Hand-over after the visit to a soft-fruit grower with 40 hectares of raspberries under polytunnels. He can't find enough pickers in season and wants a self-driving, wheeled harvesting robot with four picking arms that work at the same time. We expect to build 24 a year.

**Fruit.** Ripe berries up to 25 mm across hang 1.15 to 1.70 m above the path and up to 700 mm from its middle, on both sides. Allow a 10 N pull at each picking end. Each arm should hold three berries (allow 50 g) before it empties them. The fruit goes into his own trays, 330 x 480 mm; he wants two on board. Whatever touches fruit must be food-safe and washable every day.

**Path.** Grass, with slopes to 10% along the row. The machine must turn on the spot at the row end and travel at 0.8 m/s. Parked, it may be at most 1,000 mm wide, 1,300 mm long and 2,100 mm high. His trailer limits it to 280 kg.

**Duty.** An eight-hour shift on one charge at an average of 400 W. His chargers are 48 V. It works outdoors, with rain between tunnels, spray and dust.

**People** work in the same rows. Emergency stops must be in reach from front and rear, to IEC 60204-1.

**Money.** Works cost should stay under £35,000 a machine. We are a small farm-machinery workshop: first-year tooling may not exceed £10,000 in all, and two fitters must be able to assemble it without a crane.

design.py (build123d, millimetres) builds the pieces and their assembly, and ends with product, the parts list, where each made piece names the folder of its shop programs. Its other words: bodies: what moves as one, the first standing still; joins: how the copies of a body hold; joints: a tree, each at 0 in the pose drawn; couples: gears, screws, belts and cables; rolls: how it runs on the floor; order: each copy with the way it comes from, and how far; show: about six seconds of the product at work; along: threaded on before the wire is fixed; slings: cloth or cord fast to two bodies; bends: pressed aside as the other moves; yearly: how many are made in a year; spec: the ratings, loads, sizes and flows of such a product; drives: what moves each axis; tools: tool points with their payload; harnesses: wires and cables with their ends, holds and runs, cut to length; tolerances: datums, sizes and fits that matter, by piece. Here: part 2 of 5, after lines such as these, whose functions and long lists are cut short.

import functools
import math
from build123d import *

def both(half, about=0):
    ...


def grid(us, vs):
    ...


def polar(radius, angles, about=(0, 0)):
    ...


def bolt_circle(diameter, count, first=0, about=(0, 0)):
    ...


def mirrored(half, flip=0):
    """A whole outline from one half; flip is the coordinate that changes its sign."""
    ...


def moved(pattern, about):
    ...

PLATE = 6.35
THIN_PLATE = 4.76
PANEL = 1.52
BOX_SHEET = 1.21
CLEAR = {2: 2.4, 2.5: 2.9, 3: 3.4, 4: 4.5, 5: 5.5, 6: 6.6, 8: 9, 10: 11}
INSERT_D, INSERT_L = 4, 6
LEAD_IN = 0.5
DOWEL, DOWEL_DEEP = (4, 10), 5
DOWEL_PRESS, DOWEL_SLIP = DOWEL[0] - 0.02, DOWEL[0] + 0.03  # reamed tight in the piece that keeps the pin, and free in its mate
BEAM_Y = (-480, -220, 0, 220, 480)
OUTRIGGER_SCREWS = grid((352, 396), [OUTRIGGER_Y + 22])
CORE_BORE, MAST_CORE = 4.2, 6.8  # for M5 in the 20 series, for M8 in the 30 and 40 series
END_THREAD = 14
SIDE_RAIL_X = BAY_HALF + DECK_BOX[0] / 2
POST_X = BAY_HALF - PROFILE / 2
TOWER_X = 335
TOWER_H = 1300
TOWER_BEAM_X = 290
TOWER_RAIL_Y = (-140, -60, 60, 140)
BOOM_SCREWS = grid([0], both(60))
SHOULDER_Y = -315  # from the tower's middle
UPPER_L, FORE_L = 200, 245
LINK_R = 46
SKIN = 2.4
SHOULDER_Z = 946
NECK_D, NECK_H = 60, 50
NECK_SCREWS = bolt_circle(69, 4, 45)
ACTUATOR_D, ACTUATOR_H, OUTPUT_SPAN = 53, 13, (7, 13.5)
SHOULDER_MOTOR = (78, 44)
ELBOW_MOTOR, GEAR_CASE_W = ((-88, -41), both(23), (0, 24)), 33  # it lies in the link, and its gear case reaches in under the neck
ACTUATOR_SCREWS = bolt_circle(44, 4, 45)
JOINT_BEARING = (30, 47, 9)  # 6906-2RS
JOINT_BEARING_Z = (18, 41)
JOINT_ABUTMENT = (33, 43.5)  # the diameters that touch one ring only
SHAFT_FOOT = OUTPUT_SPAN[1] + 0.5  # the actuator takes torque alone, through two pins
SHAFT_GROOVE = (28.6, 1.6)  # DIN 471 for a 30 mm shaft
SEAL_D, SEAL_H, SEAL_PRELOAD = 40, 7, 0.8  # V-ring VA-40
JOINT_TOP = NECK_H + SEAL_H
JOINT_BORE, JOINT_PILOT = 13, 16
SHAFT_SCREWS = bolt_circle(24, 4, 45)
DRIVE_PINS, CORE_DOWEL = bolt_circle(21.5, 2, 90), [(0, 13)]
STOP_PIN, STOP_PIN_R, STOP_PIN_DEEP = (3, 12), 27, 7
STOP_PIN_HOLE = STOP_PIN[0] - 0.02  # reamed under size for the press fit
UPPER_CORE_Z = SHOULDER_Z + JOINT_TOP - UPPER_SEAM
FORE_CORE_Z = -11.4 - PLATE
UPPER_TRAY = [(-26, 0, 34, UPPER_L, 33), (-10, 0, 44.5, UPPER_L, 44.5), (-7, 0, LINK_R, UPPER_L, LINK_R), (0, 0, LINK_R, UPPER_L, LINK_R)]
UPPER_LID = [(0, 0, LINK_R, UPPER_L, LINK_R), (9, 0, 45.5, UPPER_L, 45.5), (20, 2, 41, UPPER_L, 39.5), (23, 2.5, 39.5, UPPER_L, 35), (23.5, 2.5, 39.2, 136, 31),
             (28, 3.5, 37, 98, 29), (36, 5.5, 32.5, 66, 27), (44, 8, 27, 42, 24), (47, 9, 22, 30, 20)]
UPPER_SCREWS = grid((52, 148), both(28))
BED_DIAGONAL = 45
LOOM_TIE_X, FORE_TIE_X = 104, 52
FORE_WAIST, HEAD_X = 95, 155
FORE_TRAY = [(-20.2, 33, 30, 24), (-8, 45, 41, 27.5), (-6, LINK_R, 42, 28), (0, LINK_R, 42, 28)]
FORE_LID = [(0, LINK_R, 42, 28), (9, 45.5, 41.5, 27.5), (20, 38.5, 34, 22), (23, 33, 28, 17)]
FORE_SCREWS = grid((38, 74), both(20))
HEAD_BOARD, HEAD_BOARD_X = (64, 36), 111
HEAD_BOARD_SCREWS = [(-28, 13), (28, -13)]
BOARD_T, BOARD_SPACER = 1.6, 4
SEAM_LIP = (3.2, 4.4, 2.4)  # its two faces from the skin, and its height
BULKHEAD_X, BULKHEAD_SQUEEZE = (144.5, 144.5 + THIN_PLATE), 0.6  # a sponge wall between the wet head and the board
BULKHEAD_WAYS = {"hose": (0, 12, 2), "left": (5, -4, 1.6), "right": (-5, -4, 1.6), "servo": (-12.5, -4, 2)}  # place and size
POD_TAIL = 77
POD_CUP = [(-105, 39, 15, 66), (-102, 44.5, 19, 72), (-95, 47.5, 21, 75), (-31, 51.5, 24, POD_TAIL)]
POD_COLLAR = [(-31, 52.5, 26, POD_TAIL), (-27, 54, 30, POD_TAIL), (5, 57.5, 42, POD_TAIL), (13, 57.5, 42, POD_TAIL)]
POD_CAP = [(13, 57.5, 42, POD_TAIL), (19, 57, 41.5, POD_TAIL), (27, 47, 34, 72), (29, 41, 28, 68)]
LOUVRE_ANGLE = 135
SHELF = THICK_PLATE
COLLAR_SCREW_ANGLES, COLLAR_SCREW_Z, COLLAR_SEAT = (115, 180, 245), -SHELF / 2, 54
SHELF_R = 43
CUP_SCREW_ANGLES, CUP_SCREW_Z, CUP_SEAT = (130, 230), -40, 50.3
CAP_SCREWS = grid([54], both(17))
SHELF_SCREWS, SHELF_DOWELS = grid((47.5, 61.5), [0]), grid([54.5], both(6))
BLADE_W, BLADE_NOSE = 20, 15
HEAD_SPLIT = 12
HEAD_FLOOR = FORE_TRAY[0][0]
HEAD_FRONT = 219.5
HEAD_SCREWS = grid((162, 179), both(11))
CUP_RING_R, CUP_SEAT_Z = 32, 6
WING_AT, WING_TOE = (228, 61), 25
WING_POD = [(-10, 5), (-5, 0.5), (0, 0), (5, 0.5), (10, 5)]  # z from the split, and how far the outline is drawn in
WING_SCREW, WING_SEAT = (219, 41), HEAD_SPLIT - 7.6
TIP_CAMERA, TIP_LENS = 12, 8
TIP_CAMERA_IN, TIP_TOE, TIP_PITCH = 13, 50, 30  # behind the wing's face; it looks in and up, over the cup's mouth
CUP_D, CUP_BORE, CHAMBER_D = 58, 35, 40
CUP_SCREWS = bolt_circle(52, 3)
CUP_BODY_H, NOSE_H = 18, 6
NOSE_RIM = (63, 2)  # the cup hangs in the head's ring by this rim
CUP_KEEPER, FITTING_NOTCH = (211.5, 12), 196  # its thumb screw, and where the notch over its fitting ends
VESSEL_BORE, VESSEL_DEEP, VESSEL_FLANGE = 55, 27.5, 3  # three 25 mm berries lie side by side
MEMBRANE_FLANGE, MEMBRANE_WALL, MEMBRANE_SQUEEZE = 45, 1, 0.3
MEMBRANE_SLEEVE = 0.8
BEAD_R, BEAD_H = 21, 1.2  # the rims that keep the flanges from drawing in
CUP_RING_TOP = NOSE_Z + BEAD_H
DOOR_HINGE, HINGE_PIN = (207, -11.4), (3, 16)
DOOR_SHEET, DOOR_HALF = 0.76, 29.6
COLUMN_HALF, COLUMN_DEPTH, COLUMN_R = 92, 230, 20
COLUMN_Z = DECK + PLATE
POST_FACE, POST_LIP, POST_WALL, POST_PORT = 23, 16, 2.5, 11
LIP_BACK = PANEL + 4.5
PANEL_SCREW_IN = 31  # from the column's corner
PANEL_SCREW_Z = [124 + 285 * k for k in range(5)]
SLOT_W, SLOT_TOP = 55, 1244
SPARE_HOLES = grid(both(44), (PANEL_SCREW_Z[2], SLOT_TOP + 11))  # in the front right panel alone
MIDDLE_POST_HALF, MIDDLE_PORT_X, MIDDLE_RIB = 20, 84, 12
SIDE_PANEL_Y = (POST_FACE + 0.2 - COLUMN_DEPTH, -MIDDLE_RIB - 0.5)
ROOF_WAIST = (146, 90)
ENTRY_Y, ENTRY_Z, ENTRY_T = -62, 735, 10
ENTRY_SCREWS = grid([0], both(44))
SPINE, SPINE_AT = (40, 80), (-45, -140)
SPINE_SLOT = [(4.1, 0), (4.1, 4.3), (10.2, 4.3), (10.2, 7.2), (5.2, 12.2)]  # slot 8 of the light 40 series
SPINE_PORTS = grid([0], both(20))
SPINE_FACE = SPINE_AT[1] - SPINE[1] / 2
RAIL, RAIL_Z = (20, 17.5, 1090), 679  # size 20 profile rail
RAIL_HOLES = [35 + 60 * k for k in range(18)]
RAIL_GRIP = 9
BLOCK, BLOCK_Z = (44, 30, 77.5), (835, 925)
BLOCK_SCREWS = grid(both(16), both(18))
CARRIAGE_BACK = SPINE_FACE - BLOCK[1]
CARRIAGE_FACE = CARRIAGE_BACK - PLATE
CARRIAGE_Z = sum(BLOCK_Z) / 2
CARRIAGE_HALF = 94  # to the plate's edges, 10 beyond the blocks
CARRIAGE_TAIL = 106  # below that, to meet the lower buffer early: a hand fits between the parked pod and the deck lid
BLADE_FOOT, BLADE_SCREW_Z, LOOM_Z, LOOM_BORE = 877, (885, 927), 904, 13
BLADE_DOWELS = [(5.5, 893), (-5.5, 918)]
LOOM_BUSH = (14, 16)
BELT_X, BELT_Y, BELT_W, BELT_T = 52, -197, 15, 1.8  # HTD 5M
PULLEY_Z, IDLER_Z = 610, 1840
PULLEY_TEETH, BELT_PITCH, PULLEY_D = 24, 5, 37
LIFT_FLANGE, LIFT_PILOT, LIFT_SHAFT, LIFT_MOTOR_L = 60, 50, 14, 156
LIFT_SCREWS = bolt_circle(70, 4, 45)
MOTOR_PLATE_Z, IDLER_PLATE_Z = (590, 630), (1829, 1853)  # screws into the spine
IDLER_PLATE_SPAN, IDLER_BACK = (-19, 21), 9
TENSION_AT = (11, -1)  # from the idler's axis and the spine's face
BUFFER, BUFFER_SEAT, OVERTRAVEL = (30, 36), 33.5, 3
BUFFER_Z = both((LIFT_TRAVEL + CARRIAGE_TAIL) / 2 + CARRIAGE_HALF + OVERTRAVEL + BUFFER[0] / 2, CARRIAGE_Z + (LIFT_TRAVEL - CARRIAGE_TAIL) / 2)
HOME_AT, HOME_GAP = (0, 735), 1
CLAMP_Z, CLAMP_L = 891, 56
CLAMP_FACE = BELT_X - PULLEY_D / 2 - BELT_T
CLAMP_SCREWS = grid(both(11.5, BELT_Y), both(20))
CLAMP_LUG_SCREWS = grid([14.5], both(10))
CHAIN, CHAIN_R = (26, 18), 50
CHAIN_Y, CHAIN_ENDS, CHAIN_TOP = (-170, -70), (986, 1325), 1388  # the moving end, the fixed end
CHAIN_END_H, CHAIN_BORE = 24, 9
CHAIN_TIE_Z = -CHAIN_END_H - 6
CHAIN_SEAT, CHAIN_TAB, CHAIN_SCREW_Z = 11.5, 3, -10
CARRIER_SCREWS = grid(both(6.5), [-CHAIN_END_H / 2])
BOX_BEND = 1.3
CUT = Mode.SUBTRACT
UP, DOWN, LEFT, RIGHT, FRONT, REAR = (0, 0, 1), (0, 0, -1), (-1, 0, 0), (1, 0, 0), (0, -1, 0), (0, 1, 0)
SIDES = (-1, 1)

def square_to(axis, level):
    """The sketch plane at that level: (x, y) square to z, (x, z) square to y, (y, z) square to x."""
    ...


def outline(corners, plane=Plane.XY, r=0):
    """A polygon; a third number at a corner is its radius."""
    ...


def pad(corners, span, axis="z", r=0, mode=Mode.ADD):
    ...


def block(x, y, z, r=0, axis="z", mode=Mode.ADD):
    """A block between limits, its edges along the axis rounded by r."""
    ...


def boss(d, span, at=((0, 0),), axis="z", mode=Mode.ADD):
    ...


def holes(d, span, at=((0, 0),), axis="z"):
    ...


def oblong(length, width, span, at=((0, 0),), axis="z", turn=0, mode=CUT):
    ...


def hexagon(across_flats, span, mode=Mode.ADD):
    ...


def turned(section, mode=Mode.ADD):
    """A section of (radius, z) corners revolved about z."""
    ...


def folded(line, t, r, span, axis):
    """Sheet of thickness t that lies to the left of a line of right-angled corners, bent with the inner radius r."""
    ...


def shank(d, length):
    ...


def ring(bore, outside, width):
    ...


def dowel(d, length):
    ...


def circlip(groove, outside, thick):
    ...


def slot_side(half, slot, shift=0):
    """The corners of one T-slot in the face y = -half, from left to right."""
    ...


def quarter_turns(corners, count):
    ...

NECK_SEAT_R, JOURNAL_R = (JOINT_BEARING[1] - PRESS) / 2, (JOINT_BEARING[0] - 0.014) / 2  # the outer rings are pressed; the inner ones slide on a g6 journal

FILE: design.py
SHAFT_OUTSIDE = [(JOURNAL_R - LEAD_IN, SHAFT_FOOT), (JOURNAL_R, SHAFT_FOOT + LEAD_IN), (JOURNAL_R, NECK_H), (JOINT_ABUTMENT[0] / 2, NECK_H), (JOINT_ABUTMENT[0] / 2, NECK_H + 0.8),
                 (SEAL_D / 2, NECK_H + 0.8), (SEAL_D / 2, JOINT_TOP - LEAD_IN)]
SHAFT_SPIGOT = [(JOINT_PILOT / 2 - 0.4, JOINT_TOP + 3), (JOINT_PILOT / 2 - 0.02, JOINT_TOP + 2.6), (JOINT_PILOT / 2 - 0.02, JOINT_TOP), (SEAL_D / 2 - LEAD_IN, JOINT_TOP)]
SHAFT_INSIDE = [(JOINT_BORE / 2 + 0.7, SHAFT_FOOT), (JOINT_BORE / 2, SHAFT_FOOT + 1.2)]
SHAFT_MOUTH = [(JOINT_BORE / 2 + 0.7, JOINT_TOP + 3), (JOINT_BORE / 2, JOINT_TOP + 1.8)]  # flared, where the loom bends into the link


def make_joint_shaft():
    groove = (JOINT_BEARING_Z[0] - SHAFT_GROOVE[1], JOINT_BEARING_Z[0])
    with BuildPart() as shaft:
        turned(SHAFT_OUTSIDE + SHAFT_SPIGOT[::-1] + SHAFT_MOUTH + SHAFT_INSIDE[::-1])
        turned([(SHAFT_GROOVE[0] / 2, groove[0]), (16, groove[0]), (16, groove[1]), (SHAFT_GROOVE[0] / 2, groove[1])], CUT)
        holes(4, (JOINT_TOP - 7, JOINT_TOP), SHAFT_SCREWS)
        holes(DOWEL_PRESS, (JOINT_TOP - DOWEL_DEEP - 1, JOINT_TOP), CORE_DOWEL)
        holes(DOWEL_PRESS, (SHAFT_FOOT, SHAFT_FOOT + DOWEL_DEEP + 1), DRIVE_PINS)
    return shaft.part


SPACER = (JOINT_ABUTMENT[1] - 1, JOINT_BEARING[1] - 0.1, JOINT_BEARING_Z[1] - JOINT_BEARING_Z[0] - JOINT_BEARING[2])
INNER_SPACER = (JOINT_BEARING[0] + 0.1, JOINT_ABUTMENT[0] + 1, SPACER[2])


def make_bearing_spacer():
    return ring(*SPACER)


def make_inner_spacer():
    return ring(*INNER_SPACER)


def make_joint_bearing_outer():
    return ring(38.6, JOINT_BEARING[1], JOINT_BEARING[2])


def make_joint_bearing_inner():
    return ring(JOINT_BEARING[0], 38.4, JOINT_BEARING[2])


def make_joint_circlip():
    return circlip(SHAFT_GROOVE[0], 36, 1.5)


def make_dowel():
    return dowel(*DOWEL)


def make_joint_seal():
    """Drawn free: the shaft stretches its bore, and the neck's face bends its lip back."""
    r, bore = SEAL_D / 2, SEAL_D / 2 - 0.5
    with BuildPart() as seal:
        turned([(bore, 2), (r + 3.9, 0.1), (r + 4.7, -SEAL_PRELOAD), (r + 5.2, 0), (r + 1.8, 2.8), (r + 4.5, 3.2), (r + 3.5, SEAL_H), (bore, SEAL_H)])
    return seal.part


def make_stop_pin():
    return dowel(*STOP_PIN)


def actuator_nose(foot):
    """The housing of the last gear stage, on which the neck pilots."""
    r = ACTUATOR_D / 2 - 0.02
    turned([(0, foot), (r, foot), (r, ACTUATOR_H - 1), (r - 1, ACTUATOR_H), (0, ACTUATOR_H)])
    holes(JOINT_BORE, (foot, ACTUATOR_H))
    holes(32.1, (OUTPUT_SPAN[0] - 0.05, ACTUATOR_H))


def make_elbow_actuator():
    with BuildPart() as actuator:
        block(*ELBOW_MOTOR, 8)
        block((ELBOW_MOTOR[0][1] - 8, 0), both(GEAR_CASE_W / 2), (0, ACTUATOR_H))
        actuator_nose(0)
        holes(3, (0, 7), ACTUATOR_SCREWS)
        fillet(actuator.edges().filter_by(GeomType.CIRCLE).sort_by_distance((JOINT_BORE / 2, 0, 0))[0], 3)
    return actuator.part


SHOULDER_BACK = -SHELF - SHOULDER_MOTOR[1]


def make_shoulder_actuator():
    with BuildPart() as actuator:
        actuator_nose(-SHELF)
        turned([(JOINT_BORE / 2, SHOULDER_BACK, 3), (SHOULDER_MOTOR[0] / 2, SHOULDER_BACK, 3), (SHOULDER_MOTOR[0] / 2, -SHELF), (JOINT_BORE / 2, -SHELF)])
        holes(4, (-SHELF - 9, -SHELF), NECK_SCREWS)
        pad(moved([(-16, 0), (-10, 0), (-2.8, -7), (-2.8, -18), (-5.8, -18), (-5.8, -9)], (0, SHOULDER_BACK)), both(4), "y")  # bracket for the loom's tie
    return actuator.part


def actuator_output():
    with BuildPart() as output:
        boss(32, OUTPUT_SPAN)
        holes(JOINT_BORE, OUTPUT_SPAN)
        holes(DOWEL_SLIP, OUTPUT_SPAN, DRIVE_PINS)
    return output.part


def make_shoulder_output():
    return actuator_output()


def make_elbow_output():
    return actuator_output()


# ---- Links
def shaft_seat():
    """The holes by which a link's core sits on its joint shaft."""
    holes(JOINT_PILOT, (0, PLATE))
    holes(CLEAR[4], (0, PLATE), SHAFT_SCREWS)
    holes(DOWEL_SLIP, (0, PLATE), CORE_DOWEL)
    holes(STOP_PIN_HOLE, (0, PLATE), [(STOP_PIN_R, 0)])


def at_elbow(pattern):
    return [(UPPER_L + x, y) for x, y in pattern]


def make_upper_core():
    with BuildPart() as core:
        extrude(stadium(0, 0, 33, UPPER_L, 39.5), PLATE)
        shaft_seat()
        oblong(86, 18, (0, PLATE), [(UPPER_L - 18, 0)])  # way for the loom and the elbow's plug
        oblong(42, 12, (0, PLATE), [(74, 0)])
        holes(6, (0, PLATE), grid([LOOM_TIE_X], both(7)))  # for the loom's tie
        holes(4, (0, PLATE), at_elbow(NECK_SCREWS))
        holes(CLEAR[3], (0, PLATE), at_elbow(ACTUATOR_SCREWS) + UPPER_SCREWS)
    return core.part


def head_board_holes():
    return [(HEAD_BOARD_X + x, y) for x, y in HEAD_BOARD_SCREWS]


def make_forearm_core():
    with BuildPart() as core:
        extrude(shield(0, 31, [(FORE_WAIST, 26), (135, 24), (HEAD_X, 19), (186, 17)]), PLATE)
        shaft_seat()
        oblong(72, 14, (0, PLATE), [(102, 0)])
        holes(6, (0, PLATE), grid([FORE_TIE_X], both(7)))  # for the loom's tie
        holes(CLEAR[3], (0, PLATE), FORE_SCREWS)
        holes(3, (0, PLATE), head_board_holes() + HEAD_SCREWS)
    return core.part


def stadium(z, x0, r0, x1, r1):
    """Two circles on the x axis and their common tangents."""
    lean = math.asin((r0 - r1) / (x1 - x0))
    (a, b), (c, d) = [(x + r * math.sin(lean), r * math.cos(lean)) for x, r in ((x0, r0), (x1, r1))]
    with BuildSketch(Plane.XY.offset(z)) as sketch:
        with BuildLine():
            ThreePointArc((a, b), (x0 - r0, 0), (a, -b))
            Line((a, -b), (c, -d))
            ThreePointArc((c, -d), (x1 + r1, 0), (c, d))
            Line((c, d), (a, b))
        make_face()
    return sketch.sketch


def shield(z, r, tail):
    """A half round about the origin that runs on along +x through the half widths of tail."""
    with BuildSketch(Plane.XY.offset(z)) as sketch:
        with BuildLine():
            ThreePointArc((0, r), (-r, 0), (0, -r))
            Polyline((0, -r), *[(x, -w) for x, w in tail], *reversed(tail), (0, r))
        make_face()
    return sketch.sketch


@functools.cache
def upper_body(lid, wall=0):
    """The upper link's skin above or below its seam; with wall, the room inside."""
    rows = UPPER_LID if lid else UPPER_TRAY
    inside = lambda z: (z - wall * min(z / 20, 1) if z else -wall) if lid else (z + wall * (z == rows[0][0]) if z else wall)
    with BuildPart() as body:
        loft([stadium(inside(z), x0, r0 - 1.1 * wall, x1, r1 - 1.1 * wall) for z, x0, r0, x1, r1 in rows], ruled=True)
    return body.part


@functools.cache
def fore_body(lid, wall=0):
    rows = FORE_LID if lid else FORE_TRAY
    inside = lambda z: (z - wall * min(z / 20, 1) if z else -wall) if lid else (z + wall * (z == rows[0][0]) if z else wall)
    drawn_in = lambda z: wall * (0.4 if z == FORE_TRAY[0][0] else 1.1)
    with BuildPart() as body:
        loft([shield(inside(z), r - drawn_in(z), [(FORE_WAIST, waist - drawn_in(z)), (HEAD_X + wall, end - drawn_in(z))]) for z, r, waist, end in rows], ruled=True)
    return body.part


def lid_bosses(body, at, foot):
    """Bosses that hang from a lid down to the link's core, each with the hole for an insert."""
    with BuildPart() as hanging:
        boss(9, (0, 60), at)
        add(body, mode=Mode.INTERSECT)
        boss(9, (foot, 1), at)
    add(hanging.part)
    holes(INSERT_D, (foot, foot + INSERT_L + 4), at)


def across_the_bed(cover):
    """The upper link's covers only fit the printer along its diagonal."""
    with BuildPart() as diagonal:
        add(cover, rotation=(0, 0, BED_DIAGONAL))
    return diagonal.part


def make_upper_tray():
    floor = UPPER_TRAY[0][0]
    with BuildPart() as tray:
        add(upper_body(False))
        add(upper_body(False, SKIN), mode=CUT)
        holes(NECK_D + 1.5, (floor, floor + SKIN + 1))
        boss(11, (floor + 1, UPPER_CORE_Z), UPPER_SCREWS)
        holes(CLEAR[3], (floor, 0), UPPER_SCREWS)
        holes(6.5, (floor, UPPER_CORE_Z - 3), UPPER_SCREWS)
    return across_the_bed(tray.part)


def make_upper_lid():
    nose = Plane((UPPER_L + 42.5, 0, 14.5), x_dir=REAR, z_dir=(11, 0, 6))
    with BuildPart() as lid:
        add(upper_body(True))
        add(upper_body(True, SKIN), mode=CUT)
        lid_bosses(upper_body(True, SKIN / 2), UPPER_SCREWS, UPPER_CORE_Z + PLATE)
        holes(NECK_D + 0.8, (10, 30), [(UPPER_L, 0)])
        with BuildSketch(nose.offset(-1.2)):  # the eye-shaped dimple in the nose
            Ellipse(13, 4.5)
        extrude(amount=4, mode=CUT)
    return across_the_bed(lid.part)


def seam_ring(inset, span, mode):
    """The forearm's outline at its seam, drawn in."""
    _, r, waist, end = FORE_TRAY[-1]
    extrude(shield(span[0], r - inset, [(FORE_WAIST, waist - inset), (HEAD_X + SKIN, end - inset)]), span[1] - span[0], dir=UP, mode=mode)


def make_forearm_tray():
    """Its lip stands up inside the lid, so that water in the seam runs back out."""
    outside, inside, height = SEAM_LIP
    with BuildPart() as lip:
        seam_ring(1.5, (-height, 0), Mode.ADD)
        seam_ring(outside, (0, height), Mode.ADD)
        seam_ring(inside, both(height), CUT)
        block((BULKHEAD_X[0], HEAD_X + 5), both(LINK_R), both(height), mode=CUT)
    with BuildPart() as tray:
        add(fore_body(False))
        add(fore_body(False, SKIN), mode=CUT)
        add(lip.part)
        turned([(30, HEAD_FLOOR - 4.6), (32.3, HEAD_FLOOR - 4.6), (32.6, HEAD_FLOOR + 1), (30, HEAD_FLOOR + 1)])
        holes(NECK_D + 1.2, (HEAD_FLOOR - 5, HEAD_FLOOR + SKIN + 1))
        holes(CLEAR[3], (HEAD_FLOOR, 0), FORE_SCREWS)
        block(both(3, FORE_TIE_X), both(10), (HEAD_FLOOR + 1, FORE_CORE_Z), mode=CUT)  # room for the loom's tie
        holes(3, (HEAD_FLOOR, FORE_CORE_Z + 3), [(130, 0), *grid([100], both(26))])  # drains
    return tray.part


def make_forearm_bulkhead():
    """Closed-cell sponge, drawn free: it straddles the core, and tray and lid squeeze its rim."""
    share, inset = (BULKHEAD_X[0] - FORE_WAIST) / (HEAD_X + SKIN - FORE_WAIST), 1.1 * SKIN - BULKHEAD_SQUEEZE
    half = lambda row, drawn_in=inset: round(row[2] + (row[3] - row[2]) * share - drawn_in, 1)
    side = [(21.6, FORE_CORE_Z + PLATE), (21.6, FORE_CORE_Z), (half(FORE_TRAY[0], 0.4), FORE_CORE_Z), *[(half(row), row[0]) for row in FORE_TRAY[1:3]],
            *[(half(row), round(row[0] - (SKIN - BULKHEAD_SQUEEZE) * min(row[0] / 20, 1), 1)) for row in FORE_LID[1:]]]
    with BuildPart() as wall:
        pad(mirrored(side), BULKHEAD_X, "x")
        for y, z, d in BULKHEAD_WAYS.values():
            holes(d, BULKHEAD_X, [(y, z)], "x")
    return wall.part


def make_forearm_lid():
    with BuildPart() as lid:
        add(fore_body(True))
        add(fore_body(True, SKIN), mode=CUT)
        lid_bosses(fore_body(True, SKIN / 2), FORE_SCREWS, FORE_CORE_Z + PLATE)
    return lid.part


# ---- Motor pod
def pod_body(rows, wall=0, closed=0, mode=Mode.ADD):
    """One tier of the pod; with wall, its room, which is open but for the floor (closed -1) or the top (closed 1)."""
    ends = {rows[0][0]: wall if closed < 0 else -wall / 10, rows[-1][0]: -wall if closed > 0 else wall / 10}
    level = lambda z: z + ends.get(z, -closed * wall / 2)
    loft([shield(level(z), r - wall, [(tail - wall, half - wall)]) for z, r, half, tail in rows], ruled=True, mode=mode)


def radial(d, radii, z, angles, mode=CUT):
    for angle in angles:
        way = Vector(*polar(1, [angle])[0])
        with BuildSketch(Plane(way * radii[0] + Vector(0, 0, z), z_dir=way)) as sketch:
            Circle(d / 2)
        extrude(sketch.sketch, radii[1] - radii[0], dir=way, mode=mode)


def blade_gap(span):
    block((POD_TAIL - 8, POD_TAIL + 1), both(BLADE_W / 2 + 0.5), span, mode=CUT)


def make_pod_cup():
    with BuildPart() as cup:
        pod_body(POD_CUP)
        pod_body(POD_CUP, SKIN, -1, CUT)
        blade_gap((BLADE_FOOT - SHOULDER_Z - 0.5, 0))
        radial(2.6, (45, 55), CUP_SCREW_Z, CUP_SCREW_ANGLES)
        radial(5.5, (CUP_SEAT, 55), CUP_SCREW_Z, CUP_SCREW_ANGLES)
        holes(3, (POD_CUP[0][0], POD_CUP[2][0]), [(45, 0)])  # drain
    return cup.part


def make_vented_pod_cup():
    with BuildPart() as louvre:
        pad([(43.5, -96), (52, -90), (54, -56), (46.5, -48)], both(16), "y")
        boss(2 * 46.8, (-100, -40), mode=CUT)
    with BuildPart() as slots:
        for z in (-87, -77, -67):
            pad([(40, z + 10), (57, z - 2), (57, z + 3), (40, z + 15)], both(12), "y")
    with BuildPart() as cup:
        add(make_pod_cup())
        add(louvre.part, rotation=(0, 0, LOUVRE_ANGLE))
        add(slots.part, rotation=(0, 0, LOUVRE_ANGLE), mode=CUT)
    return cup.part


def make_pod_collar():
    foot = POD_COLLAR[0][0]
    with BuildPart() as tab:
        revolve(outline([(43.5, CUP_SCREW_Z - 5), (47.9, CUP_SCREW_Z - 5), (48.8, foot + 0.3), (51.5, foot + 0.3), (52.5, foot + 12), (43.5, foot + 3)], Plane.XZ), Axis.Z, 16)
    with BuildPart() as collar:
        pod_body(POD_COLLAR)
        pod_body(POD_COLLAR, SKIN, 0, CUT)
        for angle in CUP_SCREW_ANGLES:
            add(tab.part, rotation=(0, 0, angle - 8))
        radial(9, (SHELF_R + 0.05, COLLAR_SEAT + 1), COLLAR_SCREW_Z, COLLAR_SCREW_ANGLES, Mode.ADD)
        radial(CLEAR[3], (40, 60), COLLAR_SCREW_Z, COLLAR_SCREW_ANGLES)
        radial(6.4, (COLLAR_SEAT, 60), COLLAR_SCREW_Z, COLLAR_SCREW_ANGLES)
        radial(1.7, (42, 50), CUP_SCREW_Z, CUP_SCREW_ANGLES)
        blade_gap((foot, 0.5 - SHELF))
    return collar.part


def make_pod_cap():
    top = POD_CAP[-1][0]
    with BuildPart() as cap:
        pod_body(POD_CAP)
        pod_body(POD_CAP, SKIN, 1, CUT)
        holes(NECK_D + 0.8, (top - 5, top))
        boss(10.5, (0, top - 1), CAP_SCREWS)
        holes(CLEAR[3], (0, top), CAP_SCREWS)
        holes(6.5, (9, top), CAP_SCREWS)
    return cap.part


def make_shoulder_shelf():
    with BuildPart() as shelf:
        extrude(shield(-SHELF, SHELF_R, [(22, 38), (60, 22), (71, 12)]), SHELF)
        holes(ACTUATOR_D + 0.6, (-SHELF, 0))
        holes(CLEAR[4], (-SHELF, 0), NECK_SCREWS)
        holes(6, (-SHELF, 0), SHELF_SCREWS)
        holes(DOWEL_SLIP, (-SHELF, 0), SHELF_DOWELS)
        holes(3, (-SHELF, 0), CAP_SCREWS)
        radial(3, (SHELF_R - 7, SHELF_R + 1), COLLAR_SCREW_Z, COLLAR_SCREW_ANGLES)
    return shelf.part


# ---- Head
def wing_frame(side):
    """A wing's face looks along this frame's x."""
    return Pos(WING_AT[0], side * WING_AT[1], HEAD_SPLIT) * Rot(0, 0, -side * WING_TOE)


def tip_frame(side, pitch=TIP_PITCH):
    """About the middle of a tip camera, which looks along x."""
    return wing_frame(side) * Pos(-TIP_CAMERA_IN, 0, 0) * Rot(0, 0, side * (WING_TOE - TIP_TOE)) * Rot(0, -pitch, 0)


def tip_camera_room():
    """The tilted camera's pocket, relieved square to the split so that shell and cover close over it, and the window for its lens."""
    half = TIP_CAMERA / 2 + 0.15
    top, back, bottom, front = bolt_circle(2 * half * math.sqrt(2), 4, 45 + TIP_PITCH)
    (far, high), r = polar(24, [TIP_PITCH])[0], TIP_LENS / 2 + 0.3
    with BuildPart() as room:
        pad([top, back, (back[0], -1), bottom, front, (front[0], 1)], both(half), "y")
        pad([(0, -1), (far, -1), (far, high), (0, 0)], both(r - 0.15), "y")
        with BuildSketch(Plane((0, 0, 0), x_dir=(high, 0, -far), z_dir=(far, 0, high))) as lens:
            Circle(r)
        extrude(lens.sketch, 24)
    return room.part


@functools.cache
def head_body():
    """Trunk, cup ring and both camera wings as one skin, with the rooms that shell and cover share."""
    trunk = lambda z, back, front: outline(mirrored([(HEAD_X + 0.3, back), (195, front), (HEAD_FRONT, front)], 1), Plane.XY.offset(z))
    camera_room = tip_camera_room()
    with BuildPart() as head:
        loft([trunk(HEAD_FLOOR, 24, 23), trunk(-6, 28, 23.2), trunk(HEAD_SPLIT + 2, 26.5, 23.2), trunk(23, 17, 16), trunk(26, 8, 11)], ruled=True)
        with BuildPart(mode=Mode.PRIVATE) as cup_ring:
            turned([(0, -3), (CUP_RING_R - 1, -3), (CUP_RING_R, -1), (CUP_RING_R, CUP_RING_TOP - 0.5), (CUP_RING_R - 0.5, CUP_RING_TOP), (0, CUP_RING_TOP)])
        with Locations((FORE_L, 0)):
            add(cup_ring.part)
        pad([(197, HEAD_SPLIT - 2), (203, HEAD_SPLIT - 7), (223, HEAD_SPLIT - 7), (226, HEAD_SPLIT - 2), (226, HEAD_SPLIT + 2), (223, HEAD_SPLIT + 7), (203, HEAD_SPLIT + 7), (197, HEAD_SPLIT + 2)],
            both(WING_AT[1] - 9), "y")
        for side in SIDES:
            plan = lambda k: [(-k, side * (k - 14), 3), (-k, side * (14 - k), 5), (-15, side * (23 - 1.6 * k), 4), (k - 31, side * (11 - k), 5), (k - 31, side * (k - 24), 4)][::side]
            loft([outline(plan(k), Plane(wing_frame(side)).offset(z)) for z, k in WING_POD if z], ruled=True)
        with Locations(*[tip_frame(side, 0) for side in SIDES]):
            add(camera_room, mode=CUT)
        block((201, 212), both(WING_AT[1] + 4), both(3.5, HEAD_SPLIT), 2, mode=CUT)  # way for the camera leads
        pad(mirrored([(20.5, FORE_CORE_Z), (20.5, HEAD_SPLIT + 1), (13, 20.5)]), (HEAD_X, 187), "x", mode=CUT)
        pad(mirrored([(20.5, DOOR_HINGE[1] + 6), (20.5, HEAD_SPLIT + 1), (13, 20.5)]), (187, 213), "x", mode=CUT)
        holes(CUP_D + 0.6, (HEAD_FLOOR, CUP_RING_TOP), [(FORE_L, 0)])
    return head.part


WING_SCREWS = grid([WING_SCREW[0]], both(WING_SCREW[1]))
SERVO = ((-17.5, 5.5), (-3.5, 20.3), both(6))  # limits about the door's hinge
SERVO_PAD, SERVO_PAD_AT, SERVO_PAD_SQUEEZE = (6, 3), (-14, 12), 1


def make_head_shell():
    x, z = DOOR_HINGE
    with BuildPart() as shell:
        add(head_body())
        split(bisect_by=Plane.XY.offset(HEAD_SPLIT), keep=Keep.BOTTOM)
        block((x + SERVO[0][0] - 0.2, x + SERVO[0][1] + 0.2), (SERVO[1][0] - 0.2, SERVO[1][1] + 0.2), (z - 6, 0), mode=CUT)
        oblong(60, 6.6, (SERVO[1][1], DOOR_HALF + 1.2), [(x, z + 26.7)], "y", 90)  # the servo's nose drops in here
        holes(HINGE_PIN[0] + 0.1, (-24, -15), [DOOR_HINGE], "y")  # the hinge pin is bonded in
        holes(CLEAR[3], (HEAD_FLOOR, 0), HEAD_SCREWS)
        holes(3, (HEAD_FLOOR, z), [(x - 6, 8), *grid([184], both(18.5))])  # the head is rinsed through, and drains here
        boss(6, (WING_SEAT, WING_SEAT + 1), WING_SCREWS)
        holes(2.5, (0, HEAD_SPLIT), WING_SCREWS)
    return shell.part


KEEPER_TOP = CUP_RING_TOP + NOSE_RIM[1]


def make_head_cover():
    with BuildPart() as cover:
        add(head_body())
        split(bisect_by=Plane.XY.offset(HEAD_SPLIT), keep=Keep.TOP)
        pad([(HEAD_X - 5, 18.5), (HEAD_X + 8, 18.5), (HEAD_X + 8, 21), (HEAD_X + 1, 21), (HEAD_X + 1, 20.4), (HEAD_X - 5, 20.4)], both(10), "y")  # tongue under the forearm's lid
        block(both(3, DOOR_HINGE[0] + SERVO_PAD_AT[0]), both(3, SERVO_PAD_AT[1]), (DOOR_HINGE[1] + SERVO[2][1] + SERVO_PAD[1] - SERVO_PAD_SQUEEZE, 21.5))  # holds the servo down
        holes(1.7, (HEAD_SPLIT, HEAD_SPLIT + 6.2), WING_SCREWS)
        block((FITTING_NOTCH, FORE_L), both(5.2), (HEAD_SPLIT, CUP_RING_TOP), 2, mode=CUT)
        boss(7.6, (21, KEEPER_TOP), [CUP_KEEPER])
        holes(INSERT_D, (KEEPER_TOP - INSERT_L - 1.5, KEEPER_TOP), [CUP_KEEPER])
    return cover.part


def make_tip_camera():
    half = TIP_CAMERA / 2
    with BuildPart() as camera:
        block(both(half), both(half), both(half))
        boss(TIP_LENS, (half, half + 6.5), axis="x")
    return camera.part


def make_thumb_screw():
    with BuildPart() as screw:
        turned([*shank(3, 6), (1.5, 0), (6, 0), (6, 2.5, 0.5), (0, 2.5)])
    return screw.part


SEAT_R = MEMBRANE_FLANGE / 2 + 0.6  # room for the flange to bulge
BODY_ENDS = (-BEAD_H, CUP_BODY_H + BEAD_H)
BODY_INSIDE = [(SEAT_R, BODY_ENDS[1]), (SEAT_R, CUP_BODY_H - MEMBRANE_WALL), (CHAMBER_D / 2, CUP_BODY_H - MEMBRANE_WALL), (CHAMBER_D / 2, MEMBRANE_WALL),
               (SEAT_R, MEMBRANE_WALL), (SEAT_R, BODY_ENDS[0])]


def make_cup_body():
    with BuildPart() as body:
        turned([*grid([CUP_D / 2], BODY_ENDS), *BODY_INSIDE])
        holes(CLEAR[2.5], BODY_ENDS, CUP_SCREWS)
        holes(5, (-CUP_D / 2, 1 - CHAMBER_D / 2), [(0, CUP_BODY_H / 2)], "x")
    return body.part


NOSE_OUTSIDE = [(CUP_D / 2 + 0.5, NOSE_H), (CUP_D / 2 + 0.5, BEAD_H + NOSE_RIM[1]), (NOSE_RIM[0] / 2, BEAD_H + NOSE_RIM[1]), (NOSE_RIM[0] / 2, BEAD_H)]
NOSE_COUNTERSINK = 5.7  # ISO 10642 M2.5
NOSE_SPIGOT = [(BEAD_R, 0), (BEAD_R, BEAD_H)]
NOSE_INSIDE = [(CUP_BORE / 2 + 2.5, NOSE_H), (CUP_BORE / 2, 2), (CUP_BORE / 2, 0)]


def make_cup_nose():
    with BuildPart() as nose:
        turned(NOSE_OUTSIDE + NOSE_SPIGOT[::-1] + NOSE_INSIDE[::-1])
        with Locations(*[(x, y, NOSE_H) for x, y in CUP_SCREWS]):
            CounterSinkHole(CLEAR[2.5] / 2, NOSE_COUNTERSINK / 2, NOSE_H, 90)
    return nose.part

VESSEL_OUTSIDE = [(CUP_D / 2 - LEAD_IN, -VESSEL_DEEP), (CUP_D / 2, LEAD_IN - VESSEL_DEEP), (CUP_D / 2, VESSEL_FLANGE - BEAD_H)]
VESSEL_SPIGOT = [(BEAD_R, VESSEL_FLANGE), (BEAD_R, VESSEL_FLANGE - BEAD_H)]
VESSEL_INSIDE = [(VESSEL_BORE / 2, -VESSEL_DEEP), (VESSEL_BORE / 2, -5), (CUP_BORE / 2, 1.5), (CUP_BORE / 2, VESSEL_FLANGE)]


def make_berry_vessel():
    with BuildPart() as vessel:
        turned(VESSEL_OUTSIDE + VESSEL_SPIGOT[::-1] + VESSEL_INSIDE[::-1])
        holes(2.5, (-5, VESSEL_FLANGE), CUP_SCREWS)
    return vessel.part


def make_membrane():
    """A sleeve of 10 Shore A silicone with a beaded flange at each end; three ribs make it close in three even lobes, to about 12 mm at 0.35 bar. Drawn slack"""
    r, t, top = CUP_BORE / 2, MEMBRANE_WALL, CUP_BODY_H + MEMBRANE_SQUEEZE
    flange = [(r, -MEMBRANE_SQUEEZE), (BEAD_R, -MEMBRANE_SQUEEZE), (BEAD_R, -BEAD_H), (MEMBRANE_FLANGE / 2, -BEAD_H), (MEMBRANE_FLANGE / 2, t), (r + MEMBRANE_SLEEVE, t, 0.5)]
    with BuildPart() as membrane:
        turned(flange + [(radius, CUP_BODY_H - z, *blend) for radius, z, *blend in reversed(flange)])
        boss(2, (-MEMBRANE_SQUEEZE, top), bolt_circle(CUP_BORE - 0.4, 3, 60))
    return membrane.part


def make_cup_fitting():
    with BuildPart() as fitting:
        boss(5, (-5, 0))
        hexagon(8, (0, 10))
        holes(2, (-5, 10))
    return fitting.part


def servo_nose(gap, span, mode):
    """The output's end, 5 mm with two flats."""
    with BuildSketch(square_to("y", min(span))) as sketch:
        Circle(2.5 + gap)
        Rectangle(6, 3.4 + 2 * gap, mode=Mode.INTERSECT)
    extrude(sketch.sketch, max(span) - min(span), dir=REAR, mode=mode)


def make_door():
    """About its hinge: a floor under the vessel, with two ears."""
    floor, cup, half = CUP_SEAT_Z - VESSEL_DEEP - 0.4 - DOOR_SHEET - DOOR_HINGE[1], FORE_L - DOOR_HINGE[0], DOOR_HALF + DOOR_SHEET
    with BuildPart() as door:
        folded([(-half, 5), (-half, floor), (half, floor), (half, 5)], DOOR_SHEET, 0.8, (-5, cup), "x")
        pad([(10, floor), (cup, floor), (cup, floor + 7, 2), (2, 4.8, 4), (-4.8, 4.8, 4), (-4.8, -4.8, 4), (10, floor + 7, 2)], both(half), "y", mode=Mode.INTERSECT)
        boss(2 * DOOR_HALF - 2.6, (floor, floor + DOOR_SHEET), [(cup + 0.3, 0)])
        servo_nose(0.08, (DOOR_HALF, half), CUT)
        holes(HINGE_PIN[0] + 0.3, (-half, -DOOR_HALF), axis="y")
    return door.part


def make_hinge_pin():
    return dowel(*HINGE_PIN)


def make_door_servo():
    with BuildPart() as servo:
        block(*SERVO)
        holes(6.1, (SERVO[1][1] - 6, SERVO[1][1]), axis="y")
    return servo.part


def make_servo_pad():
    with BuildPart() as cushion:
        boss(SERVO_PAD[0], (0, SERVO_PAD[1]))
    return cushion.part


def make_door_servo_output():
    end = DOOR_HALF + DOOR_SHEET - 0.06
    with BuildPart() as output:
        boss(6, (SERVO[1][1] - 5.9, DOOR_HALF), axis="y")
        servo_nose(0, (DOOR_HALF, end), Mode.ADD)
        holes(3, (end - 7.5, end), axis="y")
    return output.part


def bare_board(size, screws, pegs=()):
    with BuildPart() as board:
        block(both(size[0] / 2), both(size[1] / 2), (0, BOARD_T))
        holes(3.2, (0, BOARD_T), screws)
        if pegs:
            holes(1.8, (0, BOARD_T), pegs)
    return board.part


def make_head_board():
    return bare_board(HEAD_BOARD, HEAD_BOARD_SCREWS)


def make_board_spacer():
    return ring(3.2, 6, BOARD_SPACER)


# ---- Lift column
def corner_post_section():
    """About the column's sharp corner, with the column toward -x and +y: a quarter round, and two lips that carry the panels."""
    lip, back, port = POST_FACE + POST_LIP, LIP_BACK, POST_PORT + 4.7
    leg = [(-POST_FACE, 0), (-POST_FACE, PANEL), (-lip, PANEL), (-lip, back), (2 - POST_FACE, back), (2.5 - POST_FACE, POST_WALL)]
    with BuildSketch() as section:
        add(outline([(0, 0, COLUMN_R), *leg, (-POST_WALL, POST_WALL, COLUMN_R - POST_WALL), *[(-y, -x) for x, y in reversed(leg)]][::-1]))
        add(outline([(-port, 1.5), (-6.8, 6.8), (-1.5, port), (-port, port, 4.7)]))
        with Locations((-POST_PORT, POST_PORT)):
            Circle(CORE_BORE / 2, mode=CUT)
    return section.sketch


def tap_ends(d, at, depth=END_THREAD):
    holes(d, (0, depth), at)
    holes(d, (TOWER_H - depth, TOWER_H), at)


def make_corner_post():
    with BuildPart() as post:
        extrude(corner_post_section(), TOWER_H, dir=UP)
        tap_ends(5, [(-POST_PORT, POST_PORT)])
        holes(4, (0, LIP_BACK), grid([-PANEL_SCREW_IN], PANEL_SCREW_Z), "y")
        holes(4, (-LIP_BACK, 0), grid([PANEL_SCREW_IN], PANEL_SCREW_Z), "x")
    return post.part


def middle_post_section():
    """About its screw port: a cover strip with a groove for a side panel on each hand."""
    face = COLUMN_HALF - MIDDLE_PORT_X
    outer, inner = face + 0.2, face - PANEL - 0.2
    with BuildSketch() as section:
        add(outline(mirrored([(outer + 1.8, MIDDLE_POST_HALF), (outer, MIDDLE_POST_HALF), (outer, MIDDLE_RIB), (inner, MIDDLE_RIB), (inner, MIDDLE_POST_HALF - 3), (inner - 1.8, MIDDLE_POST_HALF - 3),
                              (inner - 1.8, MIDDLE_RIB - 2), (outer, MIDDLE_RIB - 2), (outer, 1.2), (0, 1.2)], 1)))
        Circle(4.7)
        Circle(CORE_BORE / 2, mode=CUT)
    return section.sketch


def make_middle_post():
    with BuildPart() as post:
        extrude(middle_post_section(), TOWER_H, dir=UP)
        tap_ends(5, [(0, 0)])
    return post.part


def spine_section():
    w, d = SPINE[0] / 2, SPINE[1] / 2
    half = [(-w, -d, 3), *slot_side(d, SPINE_SLOT), (w, -d, 3), *quarter_turns(slot_side(w, SPINE_SLOT, -20) + slot_side(w, SPINE_SLOT, 20), 1)]
    with BuildSketch() as section:
        add(outline(half + quarter_turns(half, 2)))
        add(outline(mirrored(mirrored([(w - 2, 8), (12, 8), (6, 14)]), 1)), mode=CUT)
        with Locations(*grid(both(w - 5), both(d - 5))):
            Rectangle(6, 6, mode=CUT)
        with Locations(*SPINE_PORTS):
            Circle(MAST_CORE / 2, mode=CUT)
    return section.sketch


def make_spine():
    with BuildPart() as spine:
        extrude(spine_section(), TOWER_H, dir=UP)
        tap_ends(8, SPINE_PORTS, 22)
    return spine.part


def end_for_end(pattern):
    return [*pattern, *[(-x, -y) for x, y in pattern]]


POST_PORTS = grid(both(COLUMN_HALF - POST_PORT), both(COLUMN_DEPTH - POST_PORT)) + grid(both(MIDDLE_PORT_X), [0])
SPINE_SCREWS = end_for_end([(SPINE_AT[0] + x, SPINE_AT[1] + y) for x, y in SPINE_PORTS])
TENSION_SCREWS = end_for_end(moved([TENSION_AT], (BELT_X, SPINE_FACE)))
TOWER_SCREWS = grid([TOWER_BEAM_X - TOWER_X], BEAM_Y[1:4]) + grid([SIDE_RAIL_X - TOWER_X], TOWER_RAIL_Y)
TOWER_PROPS = [(x - TOWER_X, end * y) for x, y in OUTRIGGER_SCREWS for end in SIDES]
COUNTERSINK = 11.4  # ISO 10642 M5


def tower_end():
    block(both(COLUMN_HALF), both(COLUMN_DEPTH), (0, PLATE), COLUMN_R)
    holes(CLEAR[5], (0, PLATE), POST_PORTS)
    holes(CLEAR[8], (0, PLATE), SPINE_SCREWS)


def make_tower_cap():
    with BuildPart() as cap:
        tower_end()
        holes(CLEAR[6], (0, PLATE), TENSION_SCREWS)
    return cap.part


def make_tower_foot():
    with BuildPart() as foot:
        tower_end()
        with Locations(*[facing((x, y, 0), DOWN) for x, y in POST_PORTS]):
            CounterSinkHole(CLEAR[5] / 2, COUNTERSINK / 2, PLATE, 90)
        holes(5, (0, PLATE), TOWER_SCREWS)
        holes(6, (0, PLATE), TOWER_PROPS)
        holes(10, (0, PLATE), grid([20], both(40)))  # drains
    return foot.part


def on_towers(pattern):
    return [(s * TOWER_X + x, y) for s in SIDES for x, y in pattern]


MAST_TOPS = grid(both(POST_X), [0])


def make_roof():
    quarter = [(TOWER_X + COLUMN_HALF, COLUMN_DEPTH, COLUMN_R), (TOWER_X - COLUMN_HALF + 4, COLUMN_DEPTH, COLUMN_R), (*ROOF_WAIST, 30)]
    with BuildPart() as roof:
        pad(mirrored(mirrored(quarter), 1), (0, THIN_PLATE))
        holes(CLEAR[6], (0, THIN_PLATE), on_towers(POST_PORTS + TENSION_SCREWS) + BOOM_SCREWS)
        holes(10, (0, THIN_PLATE), on_towers(SPINE_SCREWS) + MAST_TOPS)
    return roof.part


def make_front_panel():
    """The slot runs out at the foot, behind the deck box, so that the panel slides down over the lift bracket."""
    with BuildPart() as panel:
        block(both(COLUMN_HALF - POST_FACE - 0.2), (0, PANEL), (0.5, TOWER_H - 0.5))
        block(both(SLOT_W / 2), (0, PANEL), (-5, SLOT_TOP), 2, "y", CUT)
        holes(CLEAR[4] + 0.5, (0, PANEL), grid(both(COLUMN_HALF - PANEL_SCREW_IN), PANEL_SCREW_Z), "y")
    return panel.part


def make_drilled_front_panel():
    with BuildPart() as panel:
        add(make_front_panel())
        holes(CLEAR[6], (0, PANEL), SPARE_HOLES, "y")
    return panel.part


def make_side_panel():
    """About the sheet's middle plane, so that it serves either hand."""
    with BuildPart() as panel:
        block(both(PANEL / 2), SIDE_PANEL_Y, (0.5, TOWER_H - 0.5))
        holes(CLEAR[4] + 0.5, both(PANEL / 2), grid([PANEL_SCREW_IN - COLUMN_DEPTH], PANEL_SCREW_Z), "x")
    return panel.part


def make_entry_panel():
    z = ENTRY_Z - COLUMN_Z
    with BuildPart() as panel:
        add(make_side_panel())
        block(both(PANEL / 2), both(20, ENTRY_Y), both(34, z), 4, "x", CUT)
        holes(CLEAR[4], both(PANEL / 2), [(ENTRY_Y + u, z + v) for u, v in ENTRY_SCREWS], "x")
    return panel.part


ENTRY_BORES = {"data": (9, -26, 3), "home": (-9, -16, 3.5), "air": (9, -7, 3), "encoder": (-9, 3, 5), "arm": (9, 14, 5), "motor": (-9, 26, 7)}  # place and cable size


def make_cable_entry():
    with BuildPart() as entry:
        block(both(26), both(52), (0, ENTRY_T), 6)
        holes(4, (0, 8), ENTRY_SCREWS)
        for u, v, d in ENTRY_BORES.values():
            holes(d + 0.2, (0, ENTRY_T), [(u, v)])
    return entry.part


def make_brush_seal():
    """A self-adhesive frame with two rows of bristles, which meet in the slot's middle and part round the lift bracket."""
    low, high = BLADE_FOOT - COLUMN_Z, SHOULDER_Z - SHELF - COLUMN_Z
    with BuildPart() as brush:
        block(both(SLOT_W / 2 + 12), (0, 1.5), (1, SLOT_TOP + 12))
        block(both(SLOT_W / 2), (0, 0.3), (0, SLOT_TOP), mode=CUT)
        pad(mirrored([(0.3, 0), (0.3, low - 12), (BLADE_W / 2, low), (BLADE_W / 2, high), (0.3, high + 12), (0.3, SLOT_TOP)]), (0, 1.5), "y", mode=CUT)
    return brush.part


def make_lift_rail():
    w, h, length = RAIL
    with BuildPart() as rail:
        pad(mirrored([(w / 2, 0), (w / 2, -6), (w / 2 - 2.5, -8.5), (w / 2 - 2.5, -10.5), (w / 2, -13), (w / 2, -h)]), (0, length))
        holes(6, (-h, 0), grid([0], RAIL_HOLES), "y")
        holes(9.5, (-h, -RAIL_GRIP), grid([0], RAIL_HOLES), "y")
    return rail.part


def make_rail_block():
    w, h, length = BLOCK
    r = RAIL[0] / 2 + 0.05
    with BuildPart() as carriage:
        pad(mirrored([(w / 2, -h), (w / 2, -4.6), (r, -4.6), (r, -6.02), (r - 2.5, -8.52), (r - 2.5, -10.48), (r, -12.98), (r, -RAIL[1] - 0.05)]), both(length / 2))
        holes(5, (-h, 7 - h), BLOCK_SCREWS, "y")
    return carriage.part


SPINE_NUT = [(3.9, 1), (3.9, 4.3), (6.8, 4.3), (6.8, 7.5), (4, 10.5)]  # half width and depth


def spine_nut(thread):
    """Its origin lies in the spine's face, x along the slot."""
    with BuildPart() as nut:
        pad(mirrored([(w, -d) for w, d in SPINE_NUT]), both(10), "x")
        holes(thread, (-11, 0))
    return nut.part


def make_spine_nut():
    return spine_nut(5)


def make_buffer_nut():
    return spine_nut(8)


def make_rail_nut_bar():
    with BuildPart() as bar:
        pad(mirrored(SPINE_NUT), (20, RAIL[2] - 20))
        holes(5, (0, 11), grid([0], RAIL_HOLES), "y")
    return bar.part


def block_screws():
    return [(SPINE_AT[0] + x, z + v) for z in BLOCK_Z for x, v in BLOCK_SCREWS]


def carriage_screws():
    return [(x, CLAMP_Z + z) for x, z in CLAMP_LUG_SCREWS], [(x, CHAIN_ENDS[0] + z) for x, z in CARRIER_SCREWS]


def make_carriage_plate():
    """Its lower step is the home switch's flag."""
    local = lambda pattern: [(p[0], p[1] - CARRIAGE_Z) for p in pattern]
    clamp, carrier = carriage_screws()
    low, high = both(CARRIAGE_HALF, CARRIAGE_Z)
    low -= CARRIAGE_TAIL
    flag, lug, top = HOME_AT[1] - 8, CLAMP_Z - 30, CHAIN_ENDS[0] + 4
    with BuildPart() as plate:
        pad(local([(-69, low), (-21, low), (-21, flag), (9, flag), (9, lug), (20, lug), (20, top), (-21, top), (-21, high), (-69, high)]), (-PLATE, 0), "y", 3)
        holes(CLEAR[5], (-PLATE, 0), local(block_screws()), "y")
        holes(CLEAR[6], (-PLATE, 0), local(grid([0], BLADE_SCREW_Z)), "y")
        holes(DOWEL_SLIP, (-PLATE, 0), local(BLADE_DOWELS), "y")
        holes(CLEAR[4], (-PLATE, 0), local(clamp + carrier), "y")
        holes(LOOM_BUSH[1], (-PLATE, 0), local([(0, LOOM_Z)]), "y")
    return plate.part


def make_loom_bush():
    bore, seat = LOOM_BUSH
    with BuildPart() as bush:
        boss(seat - 0.1, (0.5 - PLATE, 0))
        boss(seat + 1.6, (0, 1))
        holes(bore, (-PLATE, 1))
    return bush.part


BLADE_H = SHOULDER_Z - SHELF - BLADE_FOOT
BLADE_OUTLINE = [(0, 0), (0, BLADE_H), (-57, BLADE_H), (-57, BLADE_H - BLADE_NOSE), (-25, BLADE_H - BLADE_NOSE, 7), (-25, 0, 3)]


def on_blade(pattern):
    """A pattern of the shoulder shelf, as the blade under it has it."""
    return [(-y, SHOULDER_Y + x - CARRIAGE_FACE) for x, y in pattern]


def make_lift_bracket():
    """The blade that passes between the brushes; the loom runs through it. The arm stands on its two dowels, and is screwed on from below."""
    with BuildPart() as blade:
        pad(BLADE_OUTLINE, both(BLADE_W / 2), "x")
        holes(LOOM_BORE, (-25, 0), [(0, LOOM_Z - BLADE_FOOT)], "y")
        holes(6, (-12, 0), [(0, z - BLADE_FOOT) for z in BLADE_SCREW_Z], "y")
        holes(DOWEL_PRESS, (-DOWEL_DEEP - 1, 0), moved(BLADE_DOWELS, (0, -BLADE_FOOT)), "y")
        holes(CLEAR[6], (BLADE_H - BLADE_NOSE, BLADE_H), on_blade(SHELF_SCREWS))
        holes(DOWEL_PRESS, (BLADE_H - DOWEL_DEEP - 1, BLADE_H), on_blade(SHELF_DOWELS))
    return blade.part


CLAMP_OUTLINE = [(9, 0), (20.3, 0), (20.3, -5), (CLAMP_FACE, -5), (CLAMP_FACE, 30), (20.3, 30), (20.3, 10), (9, 10)]


def make_belt_clamp():
    with BuildPart() as clamp:
        pad(CLAMP_OUTLINE, both(CLAMP_L / 2))
        holes(4, (0, 10), CLAMP_LUG_SCREWS, "y")
        holes(4, (20.3, CLAMP_FACE), [(y - CARRIAGE_BACK, z) for y, z in CLAMP_SCREWS], "x")
    return clamp.part


def make_belt_clamp_plate():
    with BuildPart() as plate:
        block((0, 6), both(17, BELT_Y - CARRIAGE_BACK), both(CLAMP_L / 2))
        holes(CLEAR[4], (0, 6), [(y - CARRIAGE_BACK, z) for y, z in CLAMP_SCREWS], "x")
    return plate.part


def make_lift_belt():
    span = IDLER_Z - PULLEY_Z
    with BuildPart() as belt:
        oblong(span + PULLEY_D + 2 * BELT_T, PULLEY_D + 2 * BELT_T, both(BELT_W / 2), [(0, span / 2)], "y", 90, Mode.ADD)
        oblong(span + PULLEY_D, PULLEY_D, both(BELT_W / 2), [(0, span / 2)], "y", 90)
    return belt.part


PULLEY_MID = SPINE_FACE - BELT_Y


def toothed_wheel():
    """A flanged HTD wheel; z is measured from the spine's face."""
    boss(PULLEY_D, both(8.3, PULLEY_MID))
    holes(3.2, both(8.3, PULLEY_MID), bolt_circle(PULLEY_D - 1, PULLEY_TEETH))
    for side in SIDES:
        boss(42, (PULLEY_MID + side * 8.3, PULLEY_MID + side * 9.3))


def make_lift_pulley():
    with BuildPart() as pulley:
        toothed_wheel()
        holes(LIFT_SHAFT, (0, 30))
        block((0, LIFT_SHAFT / 2 + 2.3), both(2.5), (0, 30), mode=CUT)
    return pulley.part


def make_pulley_washer():
    return ring(5.3, 20, 1.5)


def make_idler_wheel():
    with BuildPart() as idler:
        toothed_wheel()
        holes(16.1, (0, 30))
    return idler.part


def make_idler_stud():
    low, high = both(9.4, PULLEY_MID)
    with BuildPart() as stud:
        turned([(0, 1 - IDLER_BACK), (5, 1 - IDLER_BACK), (5, PLATE), (10, PLATE), (10, low), (8, low), (8, high), (10, high), (10, high + 3), (0, high + 3)])
        hexagon(6, (high - 2, high + 3), CUT)
    return stud.part


def make_lift_motor():
    half = LIFT_FLANGE / 2
    with BuildPart() as motor:
        block(both(half), both(half), (-14, 0), 5)
        boss(LIFT_FLANGE - 2, (-52, -14))
        block(both(half), both(half), (-LIFT_MOTOR_L, -52), 7)
        boss(LIFT_PILOT, (0, 3))
        holes(17.1, (-12, 3))
        holes(5, (-12, 0), LIFT_SCREWS)
    return motor.part


def make_lift_motor_shaft():
    low, high = both(9.3, PULLEY_MID)
    with BuildPart() as shaft:
        boss(17, (-11.9, low))
        boss(LIFT_SHAFT - 0.02, (low, high - 0.5))
        block((0, LIFT_SHAFT / 2 + 2), both(2.49), (low + 1, high - 1.5))
        holes(5, (high - 13, high))
    return shaft.part


def make_motor_plate():
    """About the motor's axis; the belt pulls its shoulder against the rail's end, and its ear carries the home switch."""
    x, shoulder = SPINE_AT[0] - BELT_X, RAIL_Z - PULLEY_Z
    home = u, v = HOME_AT[0] - BELT_X, HOME_AT[1] - PULLEY_Z
    with BuildPart() as plate:
        pad([(x - 18, -34), (32, -34), (32, 34), (u + 14, shoulder), (u + 14, v + 10), (u - 14, v + 10), (u - 14, shoulder), (x - 18, shoulder)], (-PLATE, 0), "y", 4)
        holes(LIFT_PILOT + 0.4, (-PLATE, 0), axis="y")
        holes(CLEAR[5], (-PLATE, 0), LIFT_SCREWS + [(x, z - PULLEY_Z) for z in MOTOR_PLATE_Z], "y")
        holes(CLEAR[8], (-PLATE, 0), [(x, BUFFER_Z[0] - PULLEY_Z)], "y")
        holes(8, (-PLATE, 0), [home], "y")
    return plate.part


IDLER_SLOT = SPINE_AT[0] - BELT_X
IDLER_ENDS, IDLER_STEP = (IDLER_SLOT - 10, 19), IDLER_SLOT + SPINE[0] / 2 + 0.3


def make_idler_plate():
    """About the idler's axis. It slides 20 mm down the spine's slot to take the belt; a screw through the roof draws it up to 150 N in each strand, and bears that pull."""
    top = IDLER_PLATE_SPAN[1]
    with BuildPart() as plate:
        block(IDLER_ENDS, (-PLATE, 0), IDLER_PLATE_SPAN)
        block((IDLER_STEP, IDLER_ENDS[1]), (0, IDLER_BACK), IDLER_PLATE_SPAN)
        holes(10, (-PLATE, IDLER_BACK), axis="y")
        holes(5, (top - 20, top), [TENSION_AT])
        holes(CLEAR[5], (-PLATE, 0), [(IDLER_SLOT, z - IDLER_Z) for z in IDLER_PLATE_Z], "y")
    return plate.part


def make_lift_buffer():
    """The carriage plate's edge meets its side; the blocks stay on the rail over 8 mm of squeeze."""
    with BuildPart() as buffer:
        boss(BUFFER[0], (0, BUFFER[1]))
        holes(8.4, (0, BUFFER[1]))
        holes(15, (BUFFER_SEAT, BUFFER[1]))
    return buffer.part


def make_home_switch():
    with BuildPart() as switch:
        boss(8, (-12, BLOCK[1] - HOME_GAP))
        hexagon(13, (PLATE, PLATE + 4))
    return switch.part


def make_energy_chain():
    """About the middle of its bend, x across."""
    w, h = CHAIN
    legs = [z - CHAIN_TOP for z in CHAIN_ENDS]
    arch = lambda half: [(-CHAIN_R - half, legs[0]), (half - CHAIN_R, legs[0]), (half - CHAIN_R, CHAIN_R - half, CHAIN_R - half - 0.01), (CHAIN_R - half, CHAIN_R - half, CHAIN_R - half - 0.01),
                         (CHAIN_R - half, legs[1]), (CHAIN_R + half, legs[1]), (CHAIN_R + half, CHAIN_R + half, CHAIN_R + half - 0.01), (-CHAIN_R - half, CHAIN_R + half, CHAIN_R + half - 0.01)]
    with BuildPart() as chain:
        pad(arch(h / 2), both(w / 2), "x")
        pad(arch(h / 2 - 1.5), both(w / 2 - 1.5), "x", mode=CUT)
        with Locations(*[(0, -CHAIN_R, z) for z in range(legs[0] + 25, 0, 30)]):
            Box(w - 6, h + 2, 18, mode=CUT)
        for y, z in zip(both(CHAIN_R), legs):  # end brackets
            block((CHAIN_SEAT, CHAIN_SEAT + CHAIN_TAB), both(7, y), (z - 18, z + 6))
            holes(3.2, (CHAIN_SEAT, CHAIN_SEAT + CHAIN_TAB), [(y, z + CHAIN_SCREW_Z)], "x")
    return chain.part


def chain_end():
    """The cables are laid in from the open side, and tied to the tongue below it."""
    r = CHAIN_BORE / 2
    pad(mirrored([(5, -CHAIN_END_H), (5, CHAIN_TIE_Z - 4), (7, CHAIN_TIE_Z - 6), (7, CHAIN_TIE_Z - 8)]), (-r - 4, -r), "x")
    oblong(24 + CHAIN_BORE, CHAIN_BORE, (-CHAIN_END_H, 0), [(0, 12)], turn=90)
    holes(2.3, (0, CHAIN_SEAT), [(0, CHAIN_SCREW_Z)], "x")


def make_chain_carrier():
    reach = CHAIN_Y[0] - CARRIAGE_BACK
    with BuildPart() as carrier:
        block(both(CHAIN_SEAT), (-reach, 11), (-CHAIN_END_H, 0), 2)
        chain_end()
        holes(3.3, (-reach, 14 - reach), CARRIER_SCREWS, "y")
    return carrier.part


ANCHOR_SCREWS = grid([SPINE_AT[1] + 20 - CHAIN_Y[1]], (-12, -36))


def make_chain_anchor():
    spine = SPINE_AT[0] + SPINE[0] / 2
    with BuildPart() as anchor:
        block((spine, CHAIN_SEAT), both(11), (-CHAIN_END_H, 0))
        pad([(11, 0), (-60, 0), (-60, -46), (-38, -46), (11, -CHAIN_END_H)], (spine, spine + 7), "x")
        chain_end()
        holes(CLEAR[5], (spine, spine + 7), ANCHOR_SCREWS, "x")
    return anchor.part


# ---- Enclosures
def pan(width, length, height):
    """A floor with four walls folded up; the walls along y cover the edges of the other two."""
    # The corners' slits are filled with seam sealer before coating
    t, edge = BOX_SHEET, BOX_SHEET + BOX_BEND
    w, l = width / 2, length / 2
    folded([(-w, height), (-w, 0), (w, 0), (w, height)], t, BOX_BEND, both(l - edge - 1), "y")
    folded([(-l, height), (-l, 0), (l, 0), (l, height)], t, BOX_BEND, both(w - edge - 1), "x")
    for side in SIDES:
        block((side * w, side * (w - t)), both(l), (edge + 1.5, height))
        block(both(w - t - 0.2), (side * l, side * (l - t)), (edge + 1.5, height))
